**Background**

A maker of truck steering equipment needs a hydraulic steering cylinder for steered rear axles. A master cylinder at the front axle sends it oil to turn the rear wheels. When nothing steers, it must hold them straight ahead. The truck supplies a 30 bar accumulator and a tank return.

**Goals**

- Stroke of at least 180 mm, with straight ahead within 5 mm of its middle.
- At 150 bar, at least 24 kN left at the rod at either lock, with the centring force acting against it.
- Equal oil volume per millimetre both ways, within 1%.
- Centring force of 3.5 to 7 kN at 30 bar, either way, with at most 0.5 mm of play at the rod.
- The base end tilts at least 10 degrees in any direction and turns freely by hand.

**Constraints**

- Frame eye: 1:10 taper, 32.2 mm at its mouth, 34 to 36 mm thick, square to the cylinder, for a locked M24 x 1.5 nut.
- Rod end: male M26 x 1.5 with at least 25 mm of full thread, for a separate joint.
- Ports: M18 x 1.5 to ISO 9974-1, within a quarter turn. No oil passage has less section than a 4 mm bore.
- With the rod in, at most 800 mm long overall. Apart from the frame joint, nothing stands over 75 mm from the axis, transport plugs included.
- At most 17 kg with the rod's joint.
- Proof pressure 225 bar on the steering side, without leakage or lasting distortion.
- Mineral oil, -30 to 80 C, mud and road salt.
- Oil seals can be renewed without cutting metal.
- 4,000 a year, at a middle price. The maker is a hydraulic cylinder shop with general machines; there is no money for a dedicated line, and assembly is bench work.

## Design

**Two jobs on one axis**

The cylinder has to steer with equal volumes both ways and also find its own centre. An ordinary piston with a rod on one side fails at once: a 60 mm bore with a 28 mm rod has 2,827 mm² on one face and 2,212 on the other, 28% apart. So I run an equally thick tail rod out of the back of the piston. Both faces then have 2,212 mm².

At 150 bar that gives 15 x 2,212 = 33 kN. A 50 mm bore would give only 20 kN, below the 24 kN asked even before centring is taken off.

For centring I look at a spring first. It must go from 3.5 kN at centre to no more than 7 kN after 90 mm, about 39 N/mm. In the 60 mm bore, 11 mm wire on a 48 mm mean diameter needs about 34 coils: 374 mm solid, plus 90 mm of travel. That makes the cylinder over 900 mm long, against 800 allowed. A second hydraulic cylinder alongside, 58 mm outside, would reach 94 mm from the axis, against 75.

So the centring goes behind the steering piston, on the same axis, and uses the accumulator. The tail rod carries a collar 12 mm wide. A fixed stop ring, also 12 mm wide, surrounds it at straight ahead. Accumulator oil presses a floating piston onto each side of the stop, which traps the collar. Steering moves the collar and lifts one floating piston; the other stays on the stop. When steering pressure falls, the lifted piston drives the collar home.

The floating pistons cannot run in the 60 mm bore: at 30 bar they would give 6.6 and 8.5 kN, and the second is over the limit. A 45 mm bore would leave 2.9 kN on the side with the rod. A separate liner with a 50 mm bore gives 4.0 kN inward and 5.9 kN outward, and it carries the stop.

**The barrel and what closes it**

The barrel is S355 tube, 72 mm outside, 60 mm bore and 574 mm long, turned, drilled and honed. Oil holes open into recesses of 61.4 mm diameter, so that seals pass them in assembly without touching an edge. At 225 bar the hoop stress in a recess is 22.5 x (36² + 30.7²)/(36² - 30.7²) = 142 MPa. A 3 mm wall would see 312 MPa there, before any hole raises it. A 10 mm wall would add over 4 kg and break the mass limit.

Each port has a welded S355 boss. Four stand in a row at 41, 274, 323 and 553 mm from the mouth. The front accumulator feed belongs at 296 mm, only 22 mm from its neighbour, where two 29 mm bosses would overlap. I turn it 45 degrees out of the row and make it hexagonal.

The ductile iron gland must come out for new seals, so it isn't welded. A 3.2 mm round wire ring in a barrel groove takes its 33 kN on 45 degree flanks. The gland's nose lies under the ring and stops it from leaving the groove. A circlip only keeps the gland from falling inward. A 5 mm hole through the barrel lets a punch lift the ring.

The base cap is S355, welded through the full wall, with a spigot behind the weld. The gland's 33 kN over 1,244 mm² of wall is 27 MPa.

**A cartridge that needs no lining up**

The divider, in C45, separates steering oil from accumulator oil. It screws into the liner, and the liner screws onto the base cap, both M54 x 1.5. Each is tightened on its shoulder to about 20 kN. With the rod out and the steering lines slack, the accumulator pushes this cartridge forward with 3 x 4,175 = 12.5 kN, so the stop doesn't move. Oil enters the liner through rings of holes, so no hole has to meet a port. The room at the stop drains through a gap round the liner's waist to the third port.

Rod and tail rod are 42CrMo4, ground and hard chromed 25 microns. Taking 950 mm between joints as bare 27.9 mm rod, Euler's load is 68 kN, against a worst push of 33 + 5.9 = 39 kN. Both rods screw into the C45 steering piston. The pull is 37 kN, and front-chamber oil that creeps behind the rod's end adds 15 x 616 = 9 kN. I tighten the rod to 200 Nm, an estimated 60 kN against 46. Scatter in the torque can use up that margin, so the clamping force must be measured before the joint counts as shut.

The floating pistons see only 30 bar, so they are free-cutting steel, finished on the lathe.

**The frame joint**

The load crosses the stud, so the stud bends. At the mouth of the eye, 32 mm from the ball's centre, 39 kN x 32 mm on a 32.2 mm section is 381 MPa. That calls for 42CrMo4 tempered to at least 650 MPa yield, with an induction hardened skin. The bending reverses and the taper's mouth frets, so fatigue life is still to be worked out, from load cycles the buyer must give; if it is short, the ball must sit nearer the eye.

The 46 mm ball seat is two bronze shells that butt at the ball's equator. Their projected area is 1,043 mm², so 39 kN gives a mean of 37 MPa. Backing one shell with a spring would let the ball lift under load. Instead the cover clamps both shells solid through a steel spacer, and a separate thrust ring with a 0.1 kN wave spring takes up rattle. A 0.5 kN spring would hold the ball more firmly, but the joint would then take 3 to 5 Nm to turn, too stiff to call free.

The housing is forged S355. Its 32 mm neck is friction welded to the base cap over the whole section, 804 mm², which carries the push at 49 MPa. The rim is rolled over the cover once the joint is filled. A moulded chloroprene boot keeps water out. At 4,000 a year, forging dies and a boot mould are reasonable; most other pieces are turned, cut or pressed on general machines. Friction welding, hard chroming and induction hardening need their own plant, so the maker must say which he has to buy in. Seals, guide bands, rings, springs, clips, nut, pin and plugs are bought.

**Putting it together**

All welding comes first: housing to cap, bosses to barrel, cap to barrel. The weldment is painted with bores and socket masked. The front floating piston goes onto the tail rod, then the collar, and both go into the liner. Divider and rear floating piston complete the cartridge, which is screwed onto the base cap with a tubular pin spanner. I draw the tail rod forward and hold it by its hexagon socket while the piston is screwed on, then hold the piston and screw in the rod.

The gland goes in past its groove, the wire ring is sprung in, and the gland is drawn back onto it. The circlip follows. Then the frame joint is greased, filled, rolled shut and booted. Nut, split pin, port plugs and label go on last.

**Check against the brief**

- Stroke: met, 200 mm, straight ahead at 100.
- Force at the locks: met before seal friction, 27.3 kN inward and 29.1 outward against 24. Friction may take 3.3 kN, to be confirmed on a sample.
- Equal volume: met, both rods are the same diameter.
- Centring force: not shown yet, 4.0 and 5.9 kN before seal friction. The weaker way has only 0.5 kN in hand, so it needs a test. If friction takes more, a 52 mm liner bore, which leaves only 1.6 mm of wall under the liner's O-rings and so needs its strength checked, would give 4.5 and 6.4 kN. The difference comes from having a rod on one side only.
- Centring play: to be tested. Collar and stop are both 12 mm and must match within 0.2 mm; the frame joint adds up to 0.1 mm.
- Tilt: met, 12 degrees. Turning freely: to be tested. The spring's 0.1 kN becomes about 160 N under the thrust ring and 180 N on the opposite shell, both some 19 mm from the stud's axis. With friction of 0.1 to 0.15 that is 0.6 to 1 Nm, plus the drag of the boot's clamped collar. So light a spring may let the joint knock on rough roads, so both have to be tried.
- Rod thread: met, 30 mm of full thread. Eye and nut: met as drawn. The split pin's hole is centred 5 mm above the floor of the nut's slots with a 34 mm eye, and 3 mm above it with a 36 mm one, which leaves 0.5 mm at the slots' top and floor; 0.4 mm lower, the thick eye would leave only 0.1 mm. An eye 0.05 mm off at its mouth shifts the stud by 0.5 mm, so the fit must be tried on real eyes.
- Ports: met, M18 x 1.5 to ISO 9974-1 as specified, all within 45 degrees.
- Passages: met by section. The tightest is the two ways round the liner's rear end, at least 2 x 6 x 1.2 = 14 mm² against 12.6. The gap is only 1.2 mm wide, so cold oil needs a test.
- Length: met, 713 mm. Reach from the axis: met, 64 mm over the plugs.
- Mass: about 15 kg with the rod's joint, to be weighed.
- Proof pressure: to be tested. The oil holes' edges will see up to 3 times the wall's 142 MPa, some 426, which is past S355's yield of 355. I must work out whether that stays local; if not, the barrel needs a stronger steel. I estimate 307 MPa at the liner's ends, with bending, against 355.
- Temperature, mud and salt: to be tested.
- Seals: met without cutting. The gland's are easy; the inner ones sit behind locked threads and need heat and the pin spanner.
- Price: not costed. Tooling, bought parts and hours have to be summed before release.

Two more points need watching. The shells should be loaded to 59 kN on a first sample, because their peak pressure is well above the mean. The rod's shoulder in the piston bears 60 kN on 238 mm², 252 MPa from tightening alone, and may bed in, so a sample must be checked for lost clamping force after running at full load.

design.py (build123d, millimetres) builds the pieces and their assembly, and ends with product, the parts list, where each made piece names the folder of its shop programs. Its other words: bodies: what moves as one, the first standing still; joins: how the copies of a body hold; joints: a tree, each at 0 in the pose drawn; holds_by: the pair that keeps a setting, or hand, or load; stops: copies that meet at the end of a range; followers: pushed along until they touch; order: each copy with the way it comes from, and how far; show: about six seconds of the product at work; stands: false if it is held, hung or bolted down; mounted: what a wall, door or bench holds; set: formed after fitting; bends: pressed aside as the other moves; part_of: the larger machine; in_place: wound, tied or threaded where it sits; yearly: how many are made in a year; spec: the ratings, loads, sizes and flows of such a product; turn: leaves its place by turning; tolerances: datums, sizes and fits that matter, by piece. Part 1 of 2:

FILE: design.py
"""Steering and centring cylinder for a truck's steered rear axle, as shipped: rod in, ports plugged."""
from math import cos, degrees, pi, radians, sin, sqrt

from build123d import *

# Round pieces stand along z, from their front face toward the base. Outlines are (diameter, z), grooves (diameter, z, width).

# Barrel and ports
BARREL_D, BARREL_L = 72, 574
BORE, STROKE = 60, 200
FIT, PITCH = 0.1, 1.5  # play of a fit, taken off the shaft; pitch of every thread
PORTS_AT = (41, 274, 323, 553)  # steer in, steer out, drain, rear accumulator feed
FEED_AT, PORT_ANGLE, ROLL = 296, 45, 7  # front accumulator feed; the row's angle to it; its lean from upright
PORT_THREAD, PORT_SINK, OIL_HOLE = 18, 18.1, 6  # ports ISO 9974-1 M18 x 1.5, countersunk to 18.2 at most
BOSS_D, BOSS_H = 29, 12.5
PLUG_AF, PLUG_H, PLUG_L, PLUG_RING_D, PLUG_RING_T = 26, 7.5, 10, 24, 1
PLUG_TURNS = (10, 30, 32, 52, 0)
RING_AT, PUNCH_HOLE = 11, 5  # the gland's wire ring is lifted through this hole
RING_WIRE, RING_ARC = 3.2, 330  # DIN 7993 RB60; its gap lets it close to the bore
RING_FLANK = RING_WIRE / sqrt(2)  # the ring bears on flanks of 45 degrees
WELD_ROOT, WELD_BEVEL, WELD_CROWN = BORE + 2, 3, 1  # a 60 degree vee, welded through the wall onto the base cap's spigot
BARREL_OUT = [(BARREL_D - 1, 0), (BARREL_D, 0.5), (BARREL_D, BARREL_L - WELD_BEVEL), (WELD_ROOT, BARREL_L)]
BARREL_MOUTH = [(BORE + 2.6, 0), (BORE, 5), (BORE, RING_AT - RING_FLANK), (BORE + RING_WIRE, RING_AT - RING_FLANK + RING_WIRE / 2),
                (BORE + RING_WIRE, RING_AT + RING_FLANK - RING_WIRE / 2), (BORE, RING_AT + 5)]  # seals enter over 15 and 20 degrees
RECESS_D, RECESS_HALF, RECESS_RAMP, FEED_REACH = 61.4, 3.5, 2, 9  # seals pass every oil hole untouched, in a recess with 20 degree ramps
RECESSES = [[(BORE, a - RECESS_RAMP), (RECESS_D, a), (RECESS_D, b), (BORE, b + RECESS_RAMP)]
            for a, b in sorted([(FEED_AT - RECESS_HALF, FEED_AT + FEED_REACH), *[(z - RECESS_HALF, z + RECESS_HALF) for z in PORTS_AT]])]
BARREL_IN = [*BARREL_MOUTH, *[point for recess in RECESSES for point in recess], (BORE, BARREL_L)]
LABEL_AT, LABEL_W, LABEL_L, LABEL_T, LABEL_R = 100, 22, 40, 0.5, 2  # a thin aluminium plate

# Feed boss
FEED_AF, FEED_D, FEED_H, FEED_COLLAR = 30, 33, 18, 2.5
FEED_OUT = [(BOSS_D, FEED_COLLAR), (FEED_D, FEED_COLLAR + 1.5), (FEED_D, FEED_H - 1), (BOSS_D, FEED_H)]

# Base cap. The liner is screwed onto it, and the divider into the liner, each tight on its shoulder (150 Nm, 20 kN)
CAP_T, CAP_R = 10, 6.5
CAP_SPIGOT, LINER_THREAD, LINER_THREAD_L = 9, 54, 9
RELIEF_UNDER, RELIEF_W = 2.2, 2.5  # relief of a male thread
UNDERCUT_FLOOR, UNDERCUT_W, UNDERCUT_R = 1.5, 3.5, 1  # its rounded form, where the steering load passes
CAP_END = -CAP_SPIGOT - LINER_THREAD_L
CAP_OUT = [(LINER_THREAD - 2, CAP_END), (LINER_THREAD, CAP_END + 1), (LINER_THREAD, -CAP_SPIGOT), (BORE - 1, -CAP_SPIGOT), (BORE - FIT, 0.5 - CAP_SPIGOT),
           (BORE - FIT, 0), (WELD_ROOT, 0), (BARREL_D, WELD_BEVEL), (BARREL_D, CAP_T)]
CAP_RELIEF = (LINER_THREAD - RELIEF_UNDER, -CAP_SPIGOT - RELIEF_W, RELIEF_W)

# Seals and guides
ROD_D, LINER_BORE, GAP = 28, 50, 0.4  # GAP: steel to steel, where a guide band carries
O_RING_ID, CORD, O_GROOVE_D, O_GROOVE_W, BACKUP_T = 55, 3, 55.2, 4, 1.4
BAND_T, BAND_W, ROD_BAND_W = 1.5, 5.6, 9.7
SEAL_W, ROD_SEAL_D, FLOAT_SEAL_D = 3.2, 35.3, 42.5  # grooves to ISO 7425

# Gland
NOSE_PLAY = 0.4  # the painted nose is drawn back through the seated wire ring
NOSE_D, NOSE_L, GLAND_L, MOUTH_D = BORE - RING_WIRE - NOSE_PLAY, 5, 35, 42
CLIP_T, CLIP_D, LUG_D, LUG_W, LUG_ANGLES, CLIP_TURN = 2, 63, 70, 8, (13, 82, 147), 58  # DIN 983, 57 x 2
GLAND_SHOULDER = NOSE_L + RING_AT + RING_FLANK - (BORE - NOSE_D) / 2
GLAND_OUT = [(NOSE_D - 2, 0), (NOSE_D, 1), (NOSE_D, GLAND_SHOULDER), (BORE - FIT, GLAND_SHOULDER + (BORE - FIT - NOSE_D) / 2),
             (BORE - FIT, GLAND_L - 2), (BORE - 2, GLAND_L)]
GLAND_IN = [(MOUTH_D, 0), (34, 4), (34, 10), (ROD_D + GAP, 10), (ROD_D + GAP, GLAND_L)]
CLIP_GROOVE = (54, 2.7, 2.2)
GLAND_O_GROOVE = (O_GROOVE_D, 24, O_GROOVE_W + BACKUP_T)
WIPER_GROOVE, CUP_GROOVE = (36, 6, 4), (36, 13, 6.3)  # the cup's groove to ISO 5597
GLAND_BAND_GROOVE = (ROD_D + 2 * BAND_T, 22.5, ROD_BAND_W)

# Steering piston. Rod and tail rod are screwed into it, each tight on its shoulder (200 and 80 Nm)
PISTON_AT, PISTON_L, PISTON_THREAD, ROD_SEAT, TAIL_SEAT = GLAND_L - NOSE_L + STROKE, 46, 20, 3, 37
PISTON_OUT = [(52, 0), (53, 0.5), (53, 13), (BORE - GAP, 15), (BORE - GAP, 34), (52, 36), (52, PISTON_L - 0.5), (51, PISTON_L)]
PISTON_IN = [(ROD_D + 1, 0), (ROD_D, 0.5), (ROD_D, ROD_SEAT), (PISTON_THREAD + 0.5, ROD_SEAT), (PISTON_THREAD, ROD_SEAT + 0.25),
             (PISTON_THREAD, TAIL_SEAT), (ROD_D, TAIL_SEAT), (ROD_D, PISTON_L - 0.5), (ROD_D + 1, PISTON_L)]
PISTON_BAND_GROOVE, PISTON_SEAL_GROOVE = (BORE - FIT - 2 * BAND_T, 18, BAND_W), (49, 26.5, 4.2)
PISTON_O_RING_ID, PISTON_CORD, PISTON_O_GROOVE = 27, 2.5, (31.9, TAIL_SEAT + 3.5, 3.4)
PIN_HOLE, PIN_DEPTH, PIN_CIRCLE, PINS = 5, 6, 42, 4  # one tubular pin spanner, slid over the rod, turns divider and piston

# Divider
DIVIDER_AT, DIVIDER_LAND = PISTON_AT + PISTON_L, 15
DIVIDER_L = DIVIDER_LAND + LINER_THREAD_L
DIVIDER_OUT = [(BORE - 2, 0), (BORE - FIT, 1), (BORE - FIT, DIVIDER_LAND - 0.5), (BORE - 1, DIVIDER_LAND), (LINER_THREAD, DIVIDER_LAND),
               (LINER_THREAD, DIVIDER_L - 1), (LINER_THREAD - 2, DIVIDER_L)]
DIVIDER_O_GROOVE, DIVIDER_RELIEF = (O_GROOVE_D, 6, O_GROOVE_W + BACKUP_T), (LINER_THREAD - RELIEF_UNDER, DIVIDER_LAND, RELIEF_W)
DIVIDER_BAND_GROOVE, DIVIDER_SEAL_GROOVE = (ROD_D + 2 * BAND_T, 3, ROD_BAND_W), (ROD_SEAL_D, 16.5, SEAL_W)

# Liner with the centre stop, alike at both ends; the gap round its waist drains the stop to the third port
LINER_AT = DIVIDER_AT + DIVIDER_LAND
LINER_L, END_D, WAIST_D, STOP_D, STOP_W = BARREL_L - CAP_SPIGOT - LINER_AT, 59, 57, 45, 12
STOP_AT = (LINER_L - STOP_W) / 2
LAND_AT, LAND, RAMP, INLET_W, LEAD_IN = 17, 10, 2.5, 5, 1.8
HONED_AT = LINER_THREAD_L + INLET_W + RAMP
LINER_OUT = [(END_D - 1, 0), (END_D, 0.5), (END_D, LAND_AT - RAMP), (BORE - FIT, LAND_AT), (BORE - FIT, LAND_AT + LAND), (WAIST_D, LAND_AT + LAND + RAMP)]
LINER_IN = [(LINER_THREAD + 0.5, 0), (LINER_THREAD, 0.25), (LINER_THREAD, HONED_AT - RAMP), (LINER_BORE + LEAD_IN, HONED_AT - RAMP), (LINER_BORE, HONED_AT),
            (LINER_BORE, STOP_AT), (STOP_D, STOP_AT)]
LINER_O_GROOVE, HONE_RUN_OUT = (O_GROOVE_D, LAND_AT + (LAND - O_GROOVE_W) / 2, O_GROOVE_W), (LINER_BORE + 0.6, STOP_AT - 2, 2)
INLET = (LINER_THREAD + 0.5, LINER_THREAD_L, INLET_W)  # the accumulator's oil enters in the thread's relief, clear of the passing seal
LINER_HOLE, LINER_HOLES = 4, 4
LINER_HOLES_AT = (LINER_THREAD_L + INLET_W / 2, LINER_L / 2, LINER_L - LINER_THREAD_L - INLET_W / 2)

# Rod collar and floating pistons (z from the face that lands on the stop)
COLLAR_AT, COLLAR_D, COLLAR_THREAD, COLLAR_PINS = LINER_AT + STOP_AT + STROKE / 2, STOP_D - 2, 12, 27
COLLAR_OUT = [(COLLAR_D - 1, 0), (COLLAR_D, 0.5), (COLLAR_D, STOP_W - 0.5), (COLLAR_D - 1, STOP_W)]
COLLAR_GROOVE = (COLLAR_D - 4, 3, STOP_W - 6)
FLOAT_L = 20
FLOAT_OUT = [(LINER_BORE - GAP - 1, 0), (LINER_BORE - GAP, 0.5), (LINER_BORE - GAP, 15.5), (44, 17), (44, FLOAT_L - 0.5), (43, FLOAT_L)]
FLOAT_BAND_GROOVE, FLOAT_SEAL_GROOVE = (LINER_BORE - FIT - 2 * BAND_T, 2.5, BAND_W), (FLOAT_SEAL_D, 10, SEAL_W)
FLOAT_ROD_GROOVE = (ROD_SEAL_D, 5, SEAL_W)

# Rod (z = 0 at the barrel's mouth, with the rod right in)
ROD_TIP, ROD_THREAD, ROD_NECK, ROD_SHOULDER, ROD_FLATS, ROD_TURN = -50, 26, -15, -4, 22, 102
ROD_GROUND = ROD_D - FIT  # the chrome takes up half the play
ROD_FRONT = [(ROD_THREAD - 4, ROD_TIP), (ROD_THREAD, ROD_TIP + 2.5), (ROD_THREAD, ROD_NECK - 2.5), (23.5, ROD_NECK), (23.5, ROD_NECK + 2),
             (ROD_THREAD, ROD_NECK + 4), (ROD_THREAD, ROD_SHOULDER), (ROD_GROUND, ROD_SHOULDER + 1.5)]
ROD_STUD_AT, ROD_STUD_L = PISTON_AT + ROD_SEAT, 22
ROD_END = ROD_STUD_AT + ROD_STUD_L
ROD_REAR = [(ROD_GROUND, ROD_STUD_AT - 0.5), (ROD_GROUND - 1, ROD_STUD_AT), (PISTON_THREAD, ROD_STUD_AT), (PISTON_THREAD, ROD_END - 1), (PISTON_THREAD - 2, ROD_END)]

# Tail rod (z as on the rod); a key holds it, through the piston, while that is screwed on
TAIL_TIP, TAIL_AT, TAIL_END = ROD_END + 1, PISTON_AT + TAIL_SEAT, COLLAR_AT + STOP_W - 0.5
TAIL_KEY, KEY_DEPTH, KEY_DRILLED = 10, 8, 10
TAIL_FRONT = [(PISTON_THREAD - 2, TAIL_TIP), (PISTON_THREAD, TAIL_TIP + 1), (PISTON_THREAD, TAIL_AT), (ROD_D - 2, TAIL_AT), (ROD_GROUND, TAIL_AT + 3)]
TAIL_REAR = [(ROD_GROUND, COLLAR_AT - 3), (ROD_D - 2, COLLAR_AT), (COLLAR_THREAD, COLLAR_AT), (COLLAR_THREAD, TAIL_END - 1), (COLLAR_THREAD - 2, TAIL_END)]
TAIL_RELIEFS = [(PISTON_THREAD - RELIEF_UNDER, TAIL_AT - RELIEF_W, RELIEF_W), (COLLAR_THREAD - RELIEF_UNDER, COLLAR_AT, RELIEF_W)]

# Ball joint (z along the stud, from the ball's centre)
JOINT_AT, HOUSING_D, BELLY_R, SHOULDER_AT = 627, 71, 43, 17
NECK_D, NECK_L, NECK_BLEND = 32, JOINT_AT - BARREL_L - CAP_T, 4  # its whole end is friction welded to the cap; the burn-off is left out
RIM_D, RIM_ID, RIM_T = 60, 43, 3
COVER_AT, DOME_R, DOME_H, DOME_BLEND = -18.5, 45, 4.5, 9
COVER_D, COVER_T = 54, 3
SEAT_BALL, BALL_PLAY, BALL_FLAT, SOCKET_D, TILT = 46, 0.1, -18, 50, 12  # pressing the seats in takes up 0.04 of the play
BALL_D = SEAT_BALL - BALL_PLAY
THROAT_D, THROAT_AT = 42, 22.5  # the throat stops the tilt
SEAT_TO, GREASE_GROOVE = 13, (SEAT_BALL, 8, 1)  # two like seats, which the neck's fillet clears at full tilt
SEAT_PRESS, SEAT_EDGE = 0.05, 0.3  # they are pressed in until they butt at the equator
SEAT_D = SOCKET_D + SEAT_PRESS
SEAT_OUT = [(SEAT_D, 0), (SEAT_D, SEAT_TO - SEAT_EDGE), (SEAT_D - 2 * SEAT_EDGE, SEAT_TO)]
SPACER_D, SPACER_ID, SPACER_H = SOCKET_D - FIT, 46, -SEAT_TO - COVER_AT  # the cover clamps the seats solid through it
THRUST_D, THRUST_ID, THRUST_AT, THRUST_T = SPACER_ID - 0.5, 35.5, -15.5, 2  # the sprung ring on the ball floats clear of the steering load
TAB_W, TAB_TO, NOTCH_W, NOTCH_DEPTH = 5.5, SOCKET_D / 2 - 0.5, 6, 3  # its tab, in a notch of the spacer, keeps it from turning
SPRING_ID, SPRING_H, SPRING_FREE = 40.5, THRUST_AT - COVER_AT, 4
STEP_AT = COVER_AT + 0.3  # clear of the cover, which lands on the spacer alone
SOCKET = [(COVER_D, COVER_AT - COVER_T), (COVER_D, STEP_AT), (SOCKET_D + 0.6, STEP_AT), (SOCKET_D, STEP_AT + 1), (SOCKET_D, SEAT_TO),
          (THROAT_D, SEAT_TO), (THROAT_D, THROAT_AT)]
BOOT_GROOVE, BOOT_LIP_D = (47, SHOULDER_AT, 4), 51
BOOT_D, BOOT_T, BOOT_COLLAR, BOOT_GRIP = 61, 1.5, 4, 0.6
CLIP_WIRE, CLIP_W, CLIP_SQUEEZE = 1.5, 1.4, 0.25
CLIP_OVER = 2 * BOOT_T * (1 - CLIP_SQUEEZE)
STUD_NECK, STUD_FILLET, FLARE_STARTS, COLLAR_STARTS = 29, 4, 22, 28
TAPER_D, TAPER_AT, TAPER_L = 32.2, COLLAR_STARTS + BOOT_COLLAR, 33  # 1:10 truck stud taper, 32.2 to 28.9, for an eye 34 to 36 thick
TAPER_END, STUD_THREAD, STUD_END = TAPER_AT + TAPER_L, 24, 88
NUT_AT, NUT_AF, NUT_HEX, NUT_H, CROWN_D, SLOT_W = TAPER_END + 1, 36, 12, 20, 34, 5.5  # DIN 979
PIN_D, PIN_L, PIN_AT, PIN_TURN = 5, 45, NUT_AT + NUT_HEX + 5, 30  # in the nut's slots with a 34 and a 36 mm eye
STUD_OUT = [(STUD_NECK, FLARE_STARTS), (TAPER_D, COLLAR_STARTS), (TAPER_D, TAPER_AT), (TAPER_D - TAPER_L / 10, TAPER_END),
            (STUD_THREAD, TAPER_END), (STUD_THREAD, STUD_END - 1.5), (STUD_THREAD - 3, STUD_END)]


def section(*outline):
    """The half section through (diameter, z) points."""
    return Face(Wire.make_polygon([(d / 2, 0, z) for d, z in outline]))


def solid(outline):
    return section((0, outline[0][1]), *outline, (0, outline[-1][1]))


def band(d, z, width, to):
    """The section of a groove or plain ring, from one diameter to another."""
    return section((d, z), (to, z), (to, z + width), (d, z + width))


def undercut(d, z):
    """The outline of a thread's undercut, from its shoulder."""
    return [(d, z), (d - RELIEF_UNDER, z), (d - RELIEF_UNDER, z + UNDERCUT_FLOOR), (d, z + UNDERCUT_W)]


def root_at(piece, z):
    """The smallest edge of a shoulder."""
    return piece.edges().filter_by_position(Axis.Z, z - FIT, z + FIT).sort_by(SortBy.LENGTH)[0]


def radial(z, angle=0):
    """A plane on a round piece's axis that looks outward."""
    return Plane((0, 0, z), z_dir=(cos(radians(angle)), sin(radians(angle)), 0))


def make_barrel():
    with BuildPart() as barrel:
        revolve(section(*BARREL_OUT, *reversed(BARREL_IN)), Axis.Z)
        with BuildSketch(*[radial(z, PORT_ANGLE) for z in PORTS_AT], radial(FEED_AT)):
            Circle(OIL_HOLE / 2)
        with BuildSketch(radial(RING_AT, PORT_ANGLE)):
            Circle(PUNCH_HOLE / 2)
        extrude(amount=BARREL_D, mode=Mode.SUBTRACT)
    return barrel.part


SADDLE = Pos(0, 0, -BARREL_D / 2) * Cylinder(BARREL_D / 2, 2 * BOSS_D, rotation=(0, 90, 0))  # the barrel, under a boss


def make_port_boss():
    with BuildPart() as boss:
        with BuildSketch(Plane.XY.offset(BOSS_H)):
            Circle(BOSS_D / 2)
            Circle(PORT_THREAD / 2, mode=Mode.SUBTRACT)
        extrude(amount=-2 * BOSS_H)
        chamfer(boss.edges().group_by(Axis.Z)[-1].sort_by(SortBy.LENGTH)[-1], 0.5)
        add(SADDLE, mode=Mode.SUBTRACT)
    return boss.part


def make_feed_boss():
    with BuildPart() as boss:
        revolve(solid([(BOSS_D, -BOSS_H), *FEED_OUT]), Axis.Z)
        with BuildSketch():
            RegularPolygon(FEED_AF / 2, 6, major_radius=False)
        extrude(amount=2 * FEED_H, both=True, mode=Mode.INTERSECT)
        Hole(PORT_THREAD / 2)
        add(SADDLE, mode=Mode.SUBTRACT)
    return boss.part


def make_base_cap():
    with BuildPart() as cap:
        revolve(solid(CAP_OUT), Axis.Z)
        fillet(cap.edges().group_by(Axis.Z)[-1], CAP_R)
        revolve(band(*CAP_RELIEF, BORE), Axis.Z, mode=Mode.SUBTRACT)
    return cap.part


def make_gland():
    with BuildPart() as gland:
        revolve(section(*GLAND_OUT, *reversed(GLAND_IN)), Axis.Z)
        for groove in (CLIP_GROOVE, GLAND_O_GROOVE):
            revolve(band(*groove, BORE), Axis.Z, mode=Mode.SUBTRACT)
        for groove in (WIPER_GROOVE, CUP_GROOVE, GLAND_BAND_GROOVE):
            revolve(band(*groove, ROD_D), Axis.Z, mode=Mode.SUBTRACT)
    return gland.part


def make_rod():
    with BuildPart() as rod:
        revolve(solid(ROD_FRONT + ROD_REAR), Axis.Z)
        revolve(section(*undercut(PISTON_THREAD, ROD_STUD_AT)), Axis.Z, mode=Mode.SUBTRACT)
        fillet(root_at(rod, ROD_STUD_AT), UNDERCUT_R)
        with BuildSketch(Plane.XY.offset(ROD_SHOULDER - 1)):  # spanner flats
            with GridLocations(ROD_FLATS + ROD_D, 0, 2, 1):
                Rectangle(ROD_D, ROD_D)
        extrude(amount=ROD_NECK - ROD_SHOULDER + 1, mode=Mode.SUBTRACT)
    return rod.part


def make_tail_rod():
    with BuildPart() as tail:
        revolve(solid(TAIL_FRONT + TAIL_REAR), Axis.Z)
        for groove in TAIL_RELIEFS:
            revolve(band(*groove, ROD_D), Axis.Z, mode=Mode.SUBTRACT)
        revolve(band(0, TAIL_TIP, KEY_DRILLED, TAIL_KEY), Axis.Z, mode=Mode.SUBTRACT)
        with BuildSketch(Plane.XY.offset(TAIL_TIP)):
            RegularPolygon(TAIL_KEY / 2, 6, major_radius=False)
        extrude(amount=KEY_DEPTH, mode=Mode.SUBTRACT)
    return tail.part


def make_steering_piston():
    with BuildPart() as piston:
        revolve(section(*PISTON_OUT, *reversed(PISTON_IN)), Axis.Z)
        for groove in (PISTON_BAND_GROOVE, PISTON_SEAL_GROOVE):
            revolve(band(*groove, BORE), Axis.Z, mode=Mode.SUBTRACT)
        revolve(band(*PISTON_O_GROOVE, ROD_D), Axis.Z, mode=Mode.SUBTRACT)
        with PolarLocations(PIN_CIRCLE / 2, PINS):
            Hole(PIN_HOLE / 2, PIN_DEPTH)
    return piston.part

def make_divider():
    with BuildPart() as divider:
        revolve(solid(DIVIDER_OUT), Axis.Z)
        Hole((ROD_D + GAP) / 2)
        for groove in (DIVIDER_O_GROOVE, DIVIDER_RELIEF):
            revolve(band(*groove, BORE), Axis.Z, mode=Mode.SUBTRACT)
        for groove in (DIVIDER_BAND_GROOVE, DIVIDER_SEAL_GROOVE):
            revolve(band(*groove, ROD_D), Axis.Z, mode=Mode.SUBTRACT)
        with PolarLocations(PIN_CIRCLE / 2, PINS):
            Hole(PIN_HOLE / 2, PIN_DEPTH)
    return divider.part

def make_liner():
    middle = LINER_L / 2
    with BuildPart() as liner:
        revolve(section(*LINER_OUT, (WAIST_D, middle), (STOP_D, middle), *reversed(LINER_IN)), Axis.Z)
        revolve(band(*LINER_O_GROOVE, BORE), Axis.Z, mode=Mode.SUBTRACT)
        for groove in (INLET, HONE_RUN_OUT):
            revolve(band(*groove, STOP_D), Axis.Z, mode=Mode.SUBTRACT)
        mirror(about=Plane.XY.offset(middle))
        with BuildSketch(*[radial(z, k * 360 / LINER_HOLES) for z in LINER_HOLES_AT for k in range(LINER_HOLES)]):
            Circle(LINER_HOLE / 2)
        extrude(amount=BORE, mode=Mode.SUBTRACT)
    return liner.part


def make_rod_collar():
    with BuildPart() as collar:
        revolve(solid(COLLAR_OUT), Axis.Z)
        revolve(band(*COLLAR_GROOVE, COLLAR_D), Axis.Z, mode=Mode.SUBTRACT)
        Hole(COLLAR_THREAD / 2)
        with PolarLocations(COLLAR_PINS / 2, 2):
            Hole(PIN_HOLE / 2)
    return collar.part


def make_rear_floating_piston():
    with BuildPart() as piston:
        revolve(solid(FLOAT_OUT), Axis.Z)
        for groove in (FLOAT_BAND_GROOVE, FLOAT_SEAL_GROOVE):
            revolve(band(*groove, LINER_BORE), Axis.Z, mode=Mode.SUBTRACT)
    return piston.part


def make_front_floating_piston():
    with BuildPart() as piston:
        add(make_rear_floating_piston())
        Hole((ROD_D + GAP) / 2)
        revolve(band(*FLOAT_ROD_GROOVE, ROD_D), Axis.Z, mode=Mode.SUBTRACT)
    return piston.part


def housing_body(neck_l):
    """The belly and neck as they are forged, parted at z = 0, between the two turned shoulders."""
    with BuildPart() as body:
        with BuildSketch(Plane.XZ):
            with Locations((HOUSING_D / 2 - BELLY_R, 0)):
                Circle(BELLY_R)
            Rectangle(HOUSING_D, 3 * SHOULDER_AT, align=(Align.MIN, Align.CENTER), mode=Mode.INTERSECT)
        revolve(axis=Axis.Z)
        with BuildSketch(Plane.YZ):
            Circle(NECK_D / 2)
        extrude(amount=-neck_l)
        fillet(body.edges().filter_by(GeomType.BSPLINE), NECK_BLEND)
        Cylinder(HOUSING_D, 2 * SHOULDER_AT, mode=Mode.INTERSECT)
    return body.part


def make_joint_housing(rim_h=None):
    """With rim_h, the rim still stands straight, as it is before it is rolled over the cover."""
    under = COVER_AT - COVER_T
    with BuildPart() as housing:
        add(housing_body(NECK_L))
        revolve(band(0, SHOULDER_AT, THROAT_AT - SHOULDER_AT, BOOT_LIP_D), Axis.Z)
        revolve(band(*BOOT_GROOVE, BOOT_LIP_D), Axis.Z, mode=Mode.SUBTRACT)
        revolve(band(0, under, -SHOULDER_AT - under, RIM_D), Axis.Z)
        revolve(solid(SOCKET), Axis.Z, mode=Mode.SUBTRACT)
        if rim_h:
            revolve(band(COVER_D, under, -rim_h, RIM_D), Axis.Z)
        else:
            with BuildSketch(Plane.XZ) as rim:
                with Locations((RIM_ID / 2, under)):
                    Rectangle((RIM_D - RIM_ID) / 2, RIM_T, align=(Align.MIN, Align.MAX))
                fillet(rim.vertices().group_by(Axis.Y)[0], RIM_T - 0.5)
            revolve(axis=Axis.Z)
    return housing.part


def cover_form(out, d):
    """What lies behind the cover's inner face, or behind a face so much further out, up to the diameter d."""
    with BuildPart() as form:
        with BuildSketch(Plane.XZ) as sketch:
            with Locations((0, COVER_AT - DOME_H + DOME_R)):
                Circle(DOME_R + out)
            Rectangle(d / 2, 2 * DOME_R, align=(Align.MIN, Align.MAX), mode=Mode.INTERSECT)
            Rectangle(d / 2, out - COVER_AT, align=(Align.MIN, Align.MAX))
            fillet(sketch.vertices().filter_by(lambda v: 1 < v.X < RIM_ID / 2), DOME_BLEND - out)
        revolve(axis=Axis.Z)
    return form.part


def make_joint_cover():
    with BuildPart() as cover:
        add(cover_form(COVER_T, COVER_D - 2 * FIT))
        add(cover_form(0, COVER_D), mode=Mode.SUBTRACT)
    return cover.part


def make_ball_seat():
    with BuildPart() as seat:
        revolve(solid(SEAT_OUT), Axis.Z)
        Sphere(SEAT_BALL / 2, mode=Mode.SUBTRACT)
        revolve(band(*GREASE_GROOVE, 0), Axis.Z, mode=Mode.SUBTRACT)
    return seat.part


def make_seat_spacer():
    with BuildPart() as spacer:
        revolve(band(SPACER_ID, 0, SPACER_H, SPACER_D), Axis.Z)
        with BuildSketch(Plane.XY.offset(SPACER_H)):
            Rectangle(SPACER_D, NOTCH_W, align=(Align.MIN, Align.CENTER))
        extrude(amount=-NOTCH_DEPTH, mode=Mode.SUBTRACT)
    return spacer.part


def make_thrust_ring():
    with BuildPart() as ring:
        with BuildSketch(Plane.XY.offset(THRUST_AT)):
            Circle(THRUST_D / 2)
            Rectangle(TAB_TO, TAB_W, align=(Align.MIN, Align.CENTER))
            Circle(THRUST_ID / 2, mode=Mode.SUBTRACT)
        extrude(amount=THRUST_T)
        Sphere(SEAT_BALL / 2, mode=Mode.SUBTRACT)
    return ring.part


def make_ball_stud():
    with BuildPart() as stud:
        Sphere(BALL_D / 2)
        split(bisect_by=Plane.XY.offset(BALL_FLAT))
        revolve(solid([(STUD_NECK, 0), *STUD_OUT]), Axis.Z)
        fillet(stud.edges().filter_by(GeomType.CIRCLE).filter_by_position(Axis.Z, BALL_D / 4, FLARE_STARTS - 1), STUD_FILLET)
        revolve(section(*undercut(STUD_THREAD, TAPER_END)), Axis.Z, mode=Mode.SUBTRACT)
        fillet(root_at(stud, TAPER_END), UNDERCUT_R)
        with Locations(radial(PIN_AT)):
            Hole(PIN_D / 2)
    return stud.part


def boot_core(grow=0):
    """The room inside the boot; grown by the wall, the boot's outside."""
    low, high = SHOULDER_AT + BOOT_GROOVE[2] - grow, COLLAR_STARTS + grow
    with BuildPart() as core:
        with BuildSketch(Plane.XZ) as bulge:
            with Locations((0, low)):
                Rectangle(BOOT_D / 2 - BOOT_T + grow, high - low, align=Align.MIN)
            fillet(bulge.vertices().group_by(Axis.X)[-1], 3 + grow)
        revolve(axis=Axis.Z)
        revolve(band(0, SHOULDER_AT, BOOT_GROOVE[2], BOOT_GROOVE[0] - BOOT_GRIP + 2 * grow), Axis.Z)
        revolve(band(0, COLLAR_STARTS, BOOT_COLLAR, TAPER_D - BOOT_GRIP + 2 * grow), Axis.Z)
    return core.part


def make_boot():
    with BuildPart() as boot:
        add(boot_core(BOOT_T))
        for d, z in ((BOOT_GROOVE[0], SHOULDER_AT), (TAPER_D, TAPER_AT - 1)):  # beads that keep the clips on
            revolve(band(0, z, 1, d + 4 * BOOT_T), Axis.Z)
        add(boot_core(), mode=Mode.SUBTRACT)
    return boot.part


def make_type_label():
    arc = degrees(LABEL_L / (BARREL_D + LABEL_T) * 2)
    with BuildPart() as label:
        revolve(band(BARREL_D, -LABEL_W / 2, LABEL_W, BARREL_D + 2 * LABEL_T).rotate(Axis.Z, -arc / 2), Axis.Z, arc)
        fillet(label.edges().sort_by(SortBy.LENGTH)[:4], LABEL_R)
    return label.part


# Bought parts
def make_weld_bead():
    """The filler wire as it is laid into the base cap's vee."""
    r = BARREL_D / 2
    with BuildPart() as bead:
        with BuildSketch(Plane.XZ):
            with BuildLine():
                Polyline((r, -WELD_BEVEL), (WELD_ROOT / 2, 0), (r, WELD_BEVEL))
                ThreePointArc((r, WELD_BEVEL), (r + WELD_CROWN, 0), (r, -WELD_BEVEL))
            make_face()
        revolve(axis=Axis.Z)
    return bead.part


def make_port_plug():
    with BuildPart() as plug:
        revolve(solid([(PORT_THREAD, -PLUG_L), (PORT_THREAD, 0), (PLUG_AF, 0), (PLUG_AF + 3, 1), (PLUG_AF + 3, PLUG_H - 1.5), (PLUG_AF - 1, PLUG_H)]), Axis.Z)
        with BuildSketch():
            RegularPolygon(PLUG_AF / 2, 6, major_radius=False)
        extrude(amount=PLUG_L, both=True, mode=Mode.INTERSECT)
        with Locations((0, 0, PLUG_H)):
            CounterBoreHole(2, PLUG_AF / 2 - 2, 0.6, 1.5)
    return plug.part


def make_circlip():
    with BuildPart() as clip:
        with BuildSketch():
            Circle(CLIP_D / 2)
            lugs = [Rot(0, 0, side * a) * Pos(CLIP_D / 2, 0) for a in LUG_ANGLES for side in (1, -1)]
            with Locations(lugs):
                RectangleRounded(LUG_D - CLIP_D, LUG_W, 1)
                Circle(1.25, mode=Mode.SUBTRACT)
            Circle(CLIP_GROOVE[0] / 2, mode=Mode.SUBTRACT)
            Rectangle(LUG_D, 6, align=(Align.MIN, Align.CENTER), mode=Mode.SUBTRACT)
        extrude(amount=CLIP_T)
    return clip.part


def make_wire_ring(d, wire, arc=360):
    with BuildPart() as ring:
        with BuildSketch(Plane.XZ):
            with Locations((d / 2, 0)):
                Circle(wire / 2)
        revolve(axis=Axis.Z, revolution_arc=arc)
    return ring.part


def make_flat_ring(d, to, width, arc=360):
    with BuildPart() as ring:
        revolve(band(d, 0, width, to), Axis.Z, arc)
    return ring.part


def make_seal(groove, face_d):
    """A double-acting seal for a groove, drawn free: its crown stands into the face that it runs on."""
    d, _, w = groove
    crown, flank = d + 1.13 * (face_d - d), d + 0.8 * (face_d - d)
    with BuildPart() as seal:
        revolve(section((d, 0.3), (flank, 0.3), (crown, w / 2 - 0.5), (crown, w / 2 + 0.5), (flank, w - 0.3), (d, w - 0.3)), Axis.Z)
    return seal.part


def make_rod_cup():
    d, _, w = CUP_GROOVE
    with BuildPart() as cup:
        revolve(section((ROD_D + GAP, 0), (d, 0), (d + 0.4, w - 0.6), (d - 2, w - 0.6), ((d + ROD_D) / 2, w / 2), (ROD_D + 2, w - 0.6), (ROD_D - 0.8, w - 0.6)), Axis.Z)
    return cup.part


def make_wiper():
    d, _, w = WIPER_GROOVE
    with BuildPart() as wiper:
        revolve(section((d, 0), (d, w), (ROD_D + 1, w), (ROD_D + 1, 0), (ROD_D - 0.6, -2.4), (ROD_D + 1.5, -2.4), (d - 2.5, -1), (d - 2.5, 0)), Axis.Z)
    return wiper.part


def make_castle_nut():
    with BuildPart() as nut:
        revolve(solid([(NUT_AF - 1, 0), (NUT_AF + 6, 2), (NUT_AF + 6, NUT_HEX - 2), (CROWN_D, NUT_HEX), (CROWN_D, NUT_H)]), Axis.Z)
        with BuildSketch():
            RegularPolygon(NUT_AF / 2, 6, major_radius=False, rotation=30)
        extrude(amount=NUT_H, mode=Mode.INTERSECT)
        Hole(STUD_THREAD / 2)
        with BuildSketch(Plane.XY.offset(NUT_HEX)):
            with PolarLocations(0, 3):
                Rectangle(NUT_AF, SLOT_W)
        extrude(amount=NUT_H, mode=Mode.SUBTRACT)
    return nut.part


def make_split_pin():
    """Half-round wire folded along z: the eye lies against the stud, and the legs are opened a little for transport."""
    r, gap, knee = PIN_D / 2 - 0.25, 0.05, STUD_THREAD / 2
    with BuildPart() as pin:
        with BuildLine(Plane.XZ) as leg:
            Line((gap, 0.5 - knee), (gap, knee - 1))
            Spline((gap, 0.5 - knee), (r, -knee - 6), tangents=((0, -1), (0, -1)))
            JernArc((r, -knee - 6), (0, -1), r, -90)
            Spline((gap, knee - 1), (0.5, knee + 2), tangents=((0, 1), (0, 1)))
            Line((0.5, knee + 2), (0.5, PIN_L - knee))
        with BuildSketch():
            with Locations((gap, 0)):
                Circle(r)
                Rectangle(r, 2 * r, align=(Align.MIN, Align.CENTER), mode=Mode.INTERSECT)
        sweep(path=leg.wire())
        mirror(about=Plane.YZ)
    return pin.part


HEIGHT = BARREL_D / 2 + WELD_CROWN


def on_axis(x, turn=0):
    return Location(Plane((x, 0, HEIGHT), x_dir=(0, 0, 1), z_dir=(1, 0, 0))) * Rot(0, 0, turn)


def on_barrel(x, angle, above=0):
    return Location((x, 0, HEIGHT), (ROLL + angle, 0, 0)) * Pos(0, 0, BARREL_D / 2 + above)


def on_stud(z=0, turn=0):
    return Location((JOINT_AT, 0, HEIGHT), (-90, 0, 0)) * Location((0, 0, z), (0, 0, -turn))


if __name__ == "__main__":
    gland, piston, divider, liner = on_axis(-NOSE_L), on_axis(PISTON_AT), on_axis(DIVIDER_AT), on_axis(LINER_AT)
    front, rear = on_axis(LINER_AT + STOP_AT) * Rot(180, 0, 0), on_axis(COLLAR_AT + STOP_W)
    feed, row = on_barrel(FEED_AT, 0), [on_barrel(x, PORT_ANGLE) for x in PORTS_AT]
    ports = [foot * Pos(0, 0, BOSS_H) for foot in row] + [feed * Pos(0, 0, FEED_H)]

    def at(groove, inset=0):
        return Pos(0, 0, groove[1] + inset)

    boss, plug, seat = make_port_boss(), make_port_plug(), make_ball_seat()
    plug_ring = make_flat_ring(PORT_THREAD + 0.2, PLUG_RING_D, PLUG_RING_T)
    o_ring, backup = make_wire_ring(O_RING_ID + CORD, CORD), make_flat_ring(O_GROOVE_D, BORE, BACKUP_T, 359.5)
    rod_seal, float_seal = make_seal(FLOAT_ROD_GROOVE, ROD_GROUND), make_seal(FLOAT_SEAL_GROOVE, LINER_BORE)
    float_band = make_flat_ring(FLOAT_BAND_GROOVE[0], LINER_BORE - FIT, BAND_W - FIT, 356)
    rod_band = make_flat_ring(ROD_D, GLAND_BAND_GROOVE[0], ROD_BAND_W - FIT, 356)
    large_clip, small_clip = [make_flat_ring(d + CLIP_OVER, d + CLIP_OVER + 2 * CLIP_WIRE, CLIP_W, 355) for d in (BOOT_GROOVE[0], TAPER_D)]
    assembly = Compound(children=[
        on_axis(0, ROLL) * make_barrel(),  # Barrel-1
        *[foot * boss for foot in row],  # Port boss
        on_axis(BARREL_L) * make_base_cap(),  # Base cap-1
        on_axis(BARREL_L) * make_weld_bead(),  # Weld bead-1
        feed * make_feed_boss(),  # Feed boss-1
        *[port * plug_ring for port in ports],  # Plug washer
        *[port * Location((0, 0, PLUG_RING_T), (0, 0, turn)) * plug for port, turn in zip(ports, PLUG_TURNS)],  # Port plug
        on_axis(LABEL_AT) * make_type_label(),  # Type label-1
        gland * make_gland(),  # Gland-1
        on_axis(RING_AT, 90) * make_wire_ring(BORE, RING_WIRE, RING_ARC),  # Gland wire ring-1
        gland * at(CLIP_GROOVE, CLIP_GROOVE[2] - CLIP_T) * Rot(0, 0, CLIP_TURN) * make_circlip(),  # Gland circlip-1
        gland * at(WIPER_GROOVE) * make_wiper(),  # Wiper-1
        gland * at(CUP_GROOVE) * make_rod_cup(),  # Rod cup seal-1
        gland * at(GLAND_BAND_GROOVE) * rod_band,  # Gland guide band-1
        gland * at(GLAND_O_GROOVE) * backup,  # Backup ring-1
        gland * at(GLAND_O_GROOVE, BACKUP_T + O_GROOVE_W / 2) * o_ring,  # Barrel O-ring-1
        on_axis(0, ROD_TURN) * make_rod(),  # Rod-1
        on_axis(0) * make_tail_rod(),  # Tail rod-1
        piston * make_steering_piston(),  # Steering piston-1
        piston * at(PISTON_SEAL_GROOVE) * make_seal(PISTON_SEAL_GROOVE, BORE),  # Piston seal-1
        piston * at(PISTON_BAND_GROOVE) * make_flat_ring(PISTON_BAND_GROOVE[0], BORE - FIT, BAND_W - FIT, 356),  # Piston guide band-1
        piston * at(PISTON_O_GROOVE, PISTON_O_GROOVE[2] / 2) * make_wire_ring(PISTON_O_RING_ID + PISTON_CORD, PISTON_CORD),  # Piston O-ring-1
        divider * make_divider(),  # Divider-1
        divider * at(DIVIDER_O_GROOVE, O_GROOVE_W / 2) * o_ring,  # Barrel O-ring-2
        divider * at(DIVIDER_O_GROOVE, O_GROOVE_W) * backup,  # Backup ring-2
        divider * at(DIVIDER_SEAL_GROOVE) * rod_seal,  # Inner rod seal-1
        divider * at(DIVIDER_BAND_GROOVE) * rod_band,  # Divider guide band-1
        liner * make_liner(),  # Liner-1
        *[liner * Pos(0, 0, z) * o_ring for z in (LAND_AT + LAND / 2, LINER_L - LAND_AT - LAND / 2)],  # Barrel O-ring
        on_axis(COLLAR_AT) * make_rod_collar(),  # Rod collar-1
        front * make_front_floating_piston(),  # Front floating piston-1
        front * at(FLOAT_ROD_GROOVE) * rod_seal,  # Inner rod seal-2
        rear * make_rear_floating_piston(),  # Rear floating piston-1
        *[place * at(FLOAT_SEAL_GROOVE) * float_seal for place in (front, rear)],  # Floating piston seal
        *[place * at(FLOAT_BAND_GROOVE) * float_band for place in (front, rear)],  # Floating piston guide band
        on_stud() * make_joint_housing(),  # Joint housing-1
        *[on_stud() * Rot(side, 0, 0) * seat for side in (0, 180)],  # Ball seat
        on_stud(COVER_AT, 90) * make_seat_spacer(),  # Seat spacer-1

        on_stud(0, 90) * make_thrust_ring(),  # Thrust ring-1
        on_stud(COVER_AT) * make_flat_ring(SPRING_ID, THRUST_D, SPRING_H),  # Seat spring-1
        on_stud() * make_joint_cover(),  # Joint cover-1
        on_stud(0, PIN_TURN) * make_ball_stud(),  # Ball stud-1
        on_stud(0, PIN_TURN) * make_boot(),  # Boot-1
        on_stud(SHOULDER_AT + 1) * large_clip,  # Large boot clip-1
        on_stud(TAPER_AT - 1 - CLIP_W) * small_clip,  # Small boot clip-1
        on_stud(NUT_AT, PIN_TURN) * make_castle_nut(),  # Castle nut-1
        on_stud(PIN_AT, PIN_TURN) * Rot(0, 90, 0) * make_split_pin(),  # Split pin-1
    ])

BLACK = "#26262a paint"

def made(name, material, finish, **more):
    return {name: {"folder": name.lower().replace(" ", "_"), "material": material, "finish": finish, **more}}


def thread(male, d, start, end):
    return {"male": male, "d": d, "pitch": PITCH, "from": [0, 0, start], "to": [0, 0, end]}


def seal(name):
    return {"bought": name, "material": "TPU", "finish": "#3a3430 plastic"}


def strip(name):
    return {"bought": name, "material": "PTFE", "finish": "#8a6d3b plastic", "flexible": True}


def clip(name, finish="blackened steel"):
    return {"bought": name, "material": "spring steel", "finish": finish, "flexible": True}


def put(*copies, way=(-1, 0, 0), travel=60, **more):
    return {"put": list(copies), "from": list(way), "travel": travel, **more}


OUT, BACK, COVER_SIDE, STUD_SIDE = (-1, 0, 0), (1, 0, 0), (0, -1, 0), (0, 1, 0)
PORT_WAY, FEED_WAY = [(0, -sin(radians(a)), cos(radians(a))) for a in (ROLL + PORT_ANGLE, ROLL)]
BOSSES, WASHERS, PLUGS = [[f"{name}-{n}" for n in (1, 2, 3, 4)] for name in ("Port boss", "Plug washer", "Port plug")]
CENTRE = [JOINT_AT, 0, HEIGHT]
STEERING_BAR, ACCUMULATOR_BAR = 150, 30
PUSH = round(STEERING_BAR / 10 * pi / 4 * (BORE ** 2 - ROD_D ** 2), -3)
STALL = round(PUSH + ACCUMULATOR_BAR / 10 * pi / 4 * LINER_BORE ** 2, -3)  # steering and centring together
STALL_PULL = round(PUSH + ACCUMULATOR_BAR / 10 * pi / 4 * (LINER_BORE ** 2 - ROD_D ** 2), -3)
CARTRIDGE_PUSH = round(ACCUMULATOR_BAR / 10 * pi / 4 * (BORE ** 2 + LINER_BORE ** 2 - ROD_D ** 2), -2)  # rod pulled out, steering lines slack

product = {
    "name": "Hydraulic steering and centring cylinder",
    "yearly": 4000,
    "part_of": "truck rear axle steering",
    "stands": False,
    "mounted": ["Barrel-1"],  # on the truck it hangs between the stud's taper and a second joint on the rod
    "pieces": {
        **made("Barrel", "structural steel S355", BLACK),
        **made("Port boss", "structural steel S355", BLACK),
        **made("Base cap", "structural steel S355", BLACK, threads=[thread(True, LINER_THREAD, CAP_END, -CAP_SPIGOT)]),
        **made("Feed boss", "structural steel S355", BLACK),
        **made("Gland", "ductile iron", BLACK),
        **made("Rod", "alloy steel 42CrMo4", "chrome", threads=[thread(True, PISTON_THREAD, ROD_STUD_AT, ROD_END)]),
        **made("Tail rod", "alloy steel 42CrMo4", "chrome", threads=[thread(True, PISTON_THREAD, TAIL_TIP, TAIL_AT), thread(True, COLLAR_THREAD, COLLAR_AT, TAIL_END)]),
        **made("Steering piston", "steel C45", "steel", threads=[thread(False, PISTON_THREAD, ROD_SEAT, TAIL_SEAT)]),
        **made("Divider", "steel C45", "steel", threads=[thread(True, LINER_THREAD, DIVIDER_LAND, DIVIDER_L)]),
        **made("Liner", "structural steel S355", "steel", threads=[thread(False, LINER_THREAD, z, z + LINER_THREAD_L) for z in (0, LINER_L - LINER_THREAD_L)]),
        **made("Rod collar", "steel C45", "steel", threads=[thread(False, COLLAR_THREAD, 0, STOP_W)]),
        **made("Front floating piston", "free-cutting steel 11SMnPb30", "steel"),
        **made("Rear floating piston", "free-cutting steel 11SMnPb30", "steel"),
        **made("Joint housing", "structural steel S355", BLACK, set=True),
        **made("Joint cover", "structural steel S355", BLACK),
        **made("Ball seat", "phosphor bronze", "phosphor bronze"),
        **made("Ball stud", "alloy steel 42CrMo4", "blackened steel"),
        **made("Boot", "rubber CR", "black rubber"),
        **made("Type label", "aluminium 1050-H14", "aluminium"),
        **made("Seat spacer", "structural steel S355", "steel"),
        **made("Thrust ring", "phosphor bronze", "phosphor bronze"),
        "Weld bead": {"bought": "MAG welding wire ISO 14341 G3Si1", "material": "structural steel S355", "finish": BLACK},
        "Port plug": {"bought": "screw plug M18x1.5", "material": "HDPE", "finish": "#26262a plastic", "threads": [thread(True, PORT_THREAD, 0, -PLUG_L)]},
        "Plug washer": {"bought": "sealing washer 18x24x1", "material": "PA6", "finish": "black plastic"},
        "Gland wire ring": clip("round wire circlip DIN 7993 RB60, wire 3.2"),
        "Gland circlip": clip("circlip with lugs DIN 983 57x2", BLACK),
        "Wiper": seal("polyurethane wiper 28x36x4"),
        "Rod cup seal": seal("polyurethane U-cup rod seal 28x36x5.7"),
        "Inner rod seal": seal("polyurethane rod seal 28x35.3x3.2"),
        "Piston seal": seal("polyurethane piston seal 60x49x4.2"),
        "Floating piston seal": seal("polyurethane piston seal 50x42.5x3.2"),
        "Barrel O-ring": {"bought": "ORING 55x3", "material": "rubber NBR"},
        "Piston O-ring": {"bought": "ORING 27x2.5", "material": "rubber NBR"},
        "Seat spring": {"bought": f"single-turn wave spring for bore {SPACER_ID}, 4 waves, strip 2.5 x 0.6, free height {SPRING_FREE}, 0.1 kN at {SPRING_H}",
                        "material": "spring steel", "finish": "blackened steel"},
        "Backup ring": strip("PTFE backup ring 55.2x60x1.4"),
        "Gland guide band": strip("filled PTFE guide band 28x31x9.7"),
        "Divider guide band": strip("filled PTFE guide band 28x31x9.7"),
        "Piston guide band": strip("filled PTFE guide band 60x57x5.6"),
        "Floating piston guide band": strip("filled PTFE guide band 50x47x5.6"),
        "Large boot clip": clip("flat wire boot clip, bore 49"),
        "Small boot clip": clip("flat wire boot clip, bore 34"),
        "Castle nut": {"bought": "thin castle nut DIN 979 M24x1.5", "material": "steel C45", "finish": "zinc steel", "threads": [thread(False, STUD_THREAD, 0, NUT_H)]},
        "Split pin": {"bought": "split pin ISO 1234 5x45", "material": "mild steel S235", "finish": "zinc steel", "set": True},  # its legs are bent round on the truck
    },
    "bodies": {
        "cylinder": ["Barrel-1"],
        "rod": ["Rod-1", "Tail rod-1", "Steering piston-1", "Piston seal-1", "Piston guide band-1", "Piston O-ring-1", "Rod collar-1"],
        "front float": ["Front floating piston-1", "Inner rod seal-2", "Floating piston seal-1", "Floating piston guide band-1"],
        "rear float": ["Rear floating piston-1", "Floating piston seal-2", "Floating piston guide band-2"],
        "stud": ["Ball stud-1", "Castle nut-1", "Split pin-1", "Small boot clip-1",
                 "Boot-1"],  # only its collar tilts with the stud, which turns in it; the large clip holds its foot to the housing
    },
    "joins": [
        *[[name, "Barrel-1", "weld"] for name in (*BOSSES, "Feed boss-1", "Base cap-1")],  # MAG, all round
        ["Weld bead-1", "Barrel-1", "weld"], ["Weld bead-1", "Base cap-1", "weld"],
        ["Joint housing-1", "Base cap-1", "weld"],  # friction welded over the neck's whole section: the cap spins, the housing stands
        ["Ball seat-1", "Joint housing-1", "press"], ["Ball seat-2", "Joint housing-1", "press"],
        ["Joint housing-1", "Joint cover-1", "stake"],  # the rim is rolled over all round
        ["Small boot clip-1", "Boot-1", "clamp"], ["Boot-1", "Ball stud-1", "clamp"],
        ["Rod-1", "Steering piston-1", "glue"], ["Tail rod-1", "Steering piston-1", "glue"], ["Rod collar-1", "Tail rod-1", "glue"],  # thread lock
        ["Divider-1", "Liner-1", "glue"], ["Liner-1", "Base cap-1", "glue"],  # thread lock, strong and medium: the cartridge unscrews as one
        ["Type label-1", "Barrel-1", "glue"],
    ],
    "joints": [
        {"name": "stroke", "type": "slide", "on": "cylinder", "moves": "rod", "at": [0, 0, HEIGHT], "axis": OUT, "range": [0, STROKE], "holds_by": "load"},  # the rod can also turn
        {"name": "front float", "type": "slide", "on": "cylinder", "moves": "front float", "at": [LINER_AT + STOP_AT, 0, HEIGHT], "axis": OUT, "range": [0, STROKE / 2], "holds_by": "load"},
        {"name": "rear float", "type": "slide", "on": "cylinder", "moves": "rear float", "at": [COLLAR_AT + STOP_W, 0, HEIGHT], "axis": OUT, "range": [0, STROKE / 2], "holds_by": "load"},
        {"name": "swivel", "type": "ball", "on": "cylinder", "moves": "stud", "at": CENTRE, "axis": STUD_SIDE,
         "range": {"tilt": [-TILT, TILT], "lean": [-TILT, TILT], "turn": [-180, 180]}, "holds_by": ["Thrust ring-1", "Ball stud-1"]},  # pressed by the seat spring
    ],
    "stops": [
        {"joint": "stroke", "at": 0, "between": ["Steering piston-1", "Divider-1"]},
        {"joint": "stroke", "at": STROKE, "between": ["Steering piston-1", "Gland-1"]},
    ],
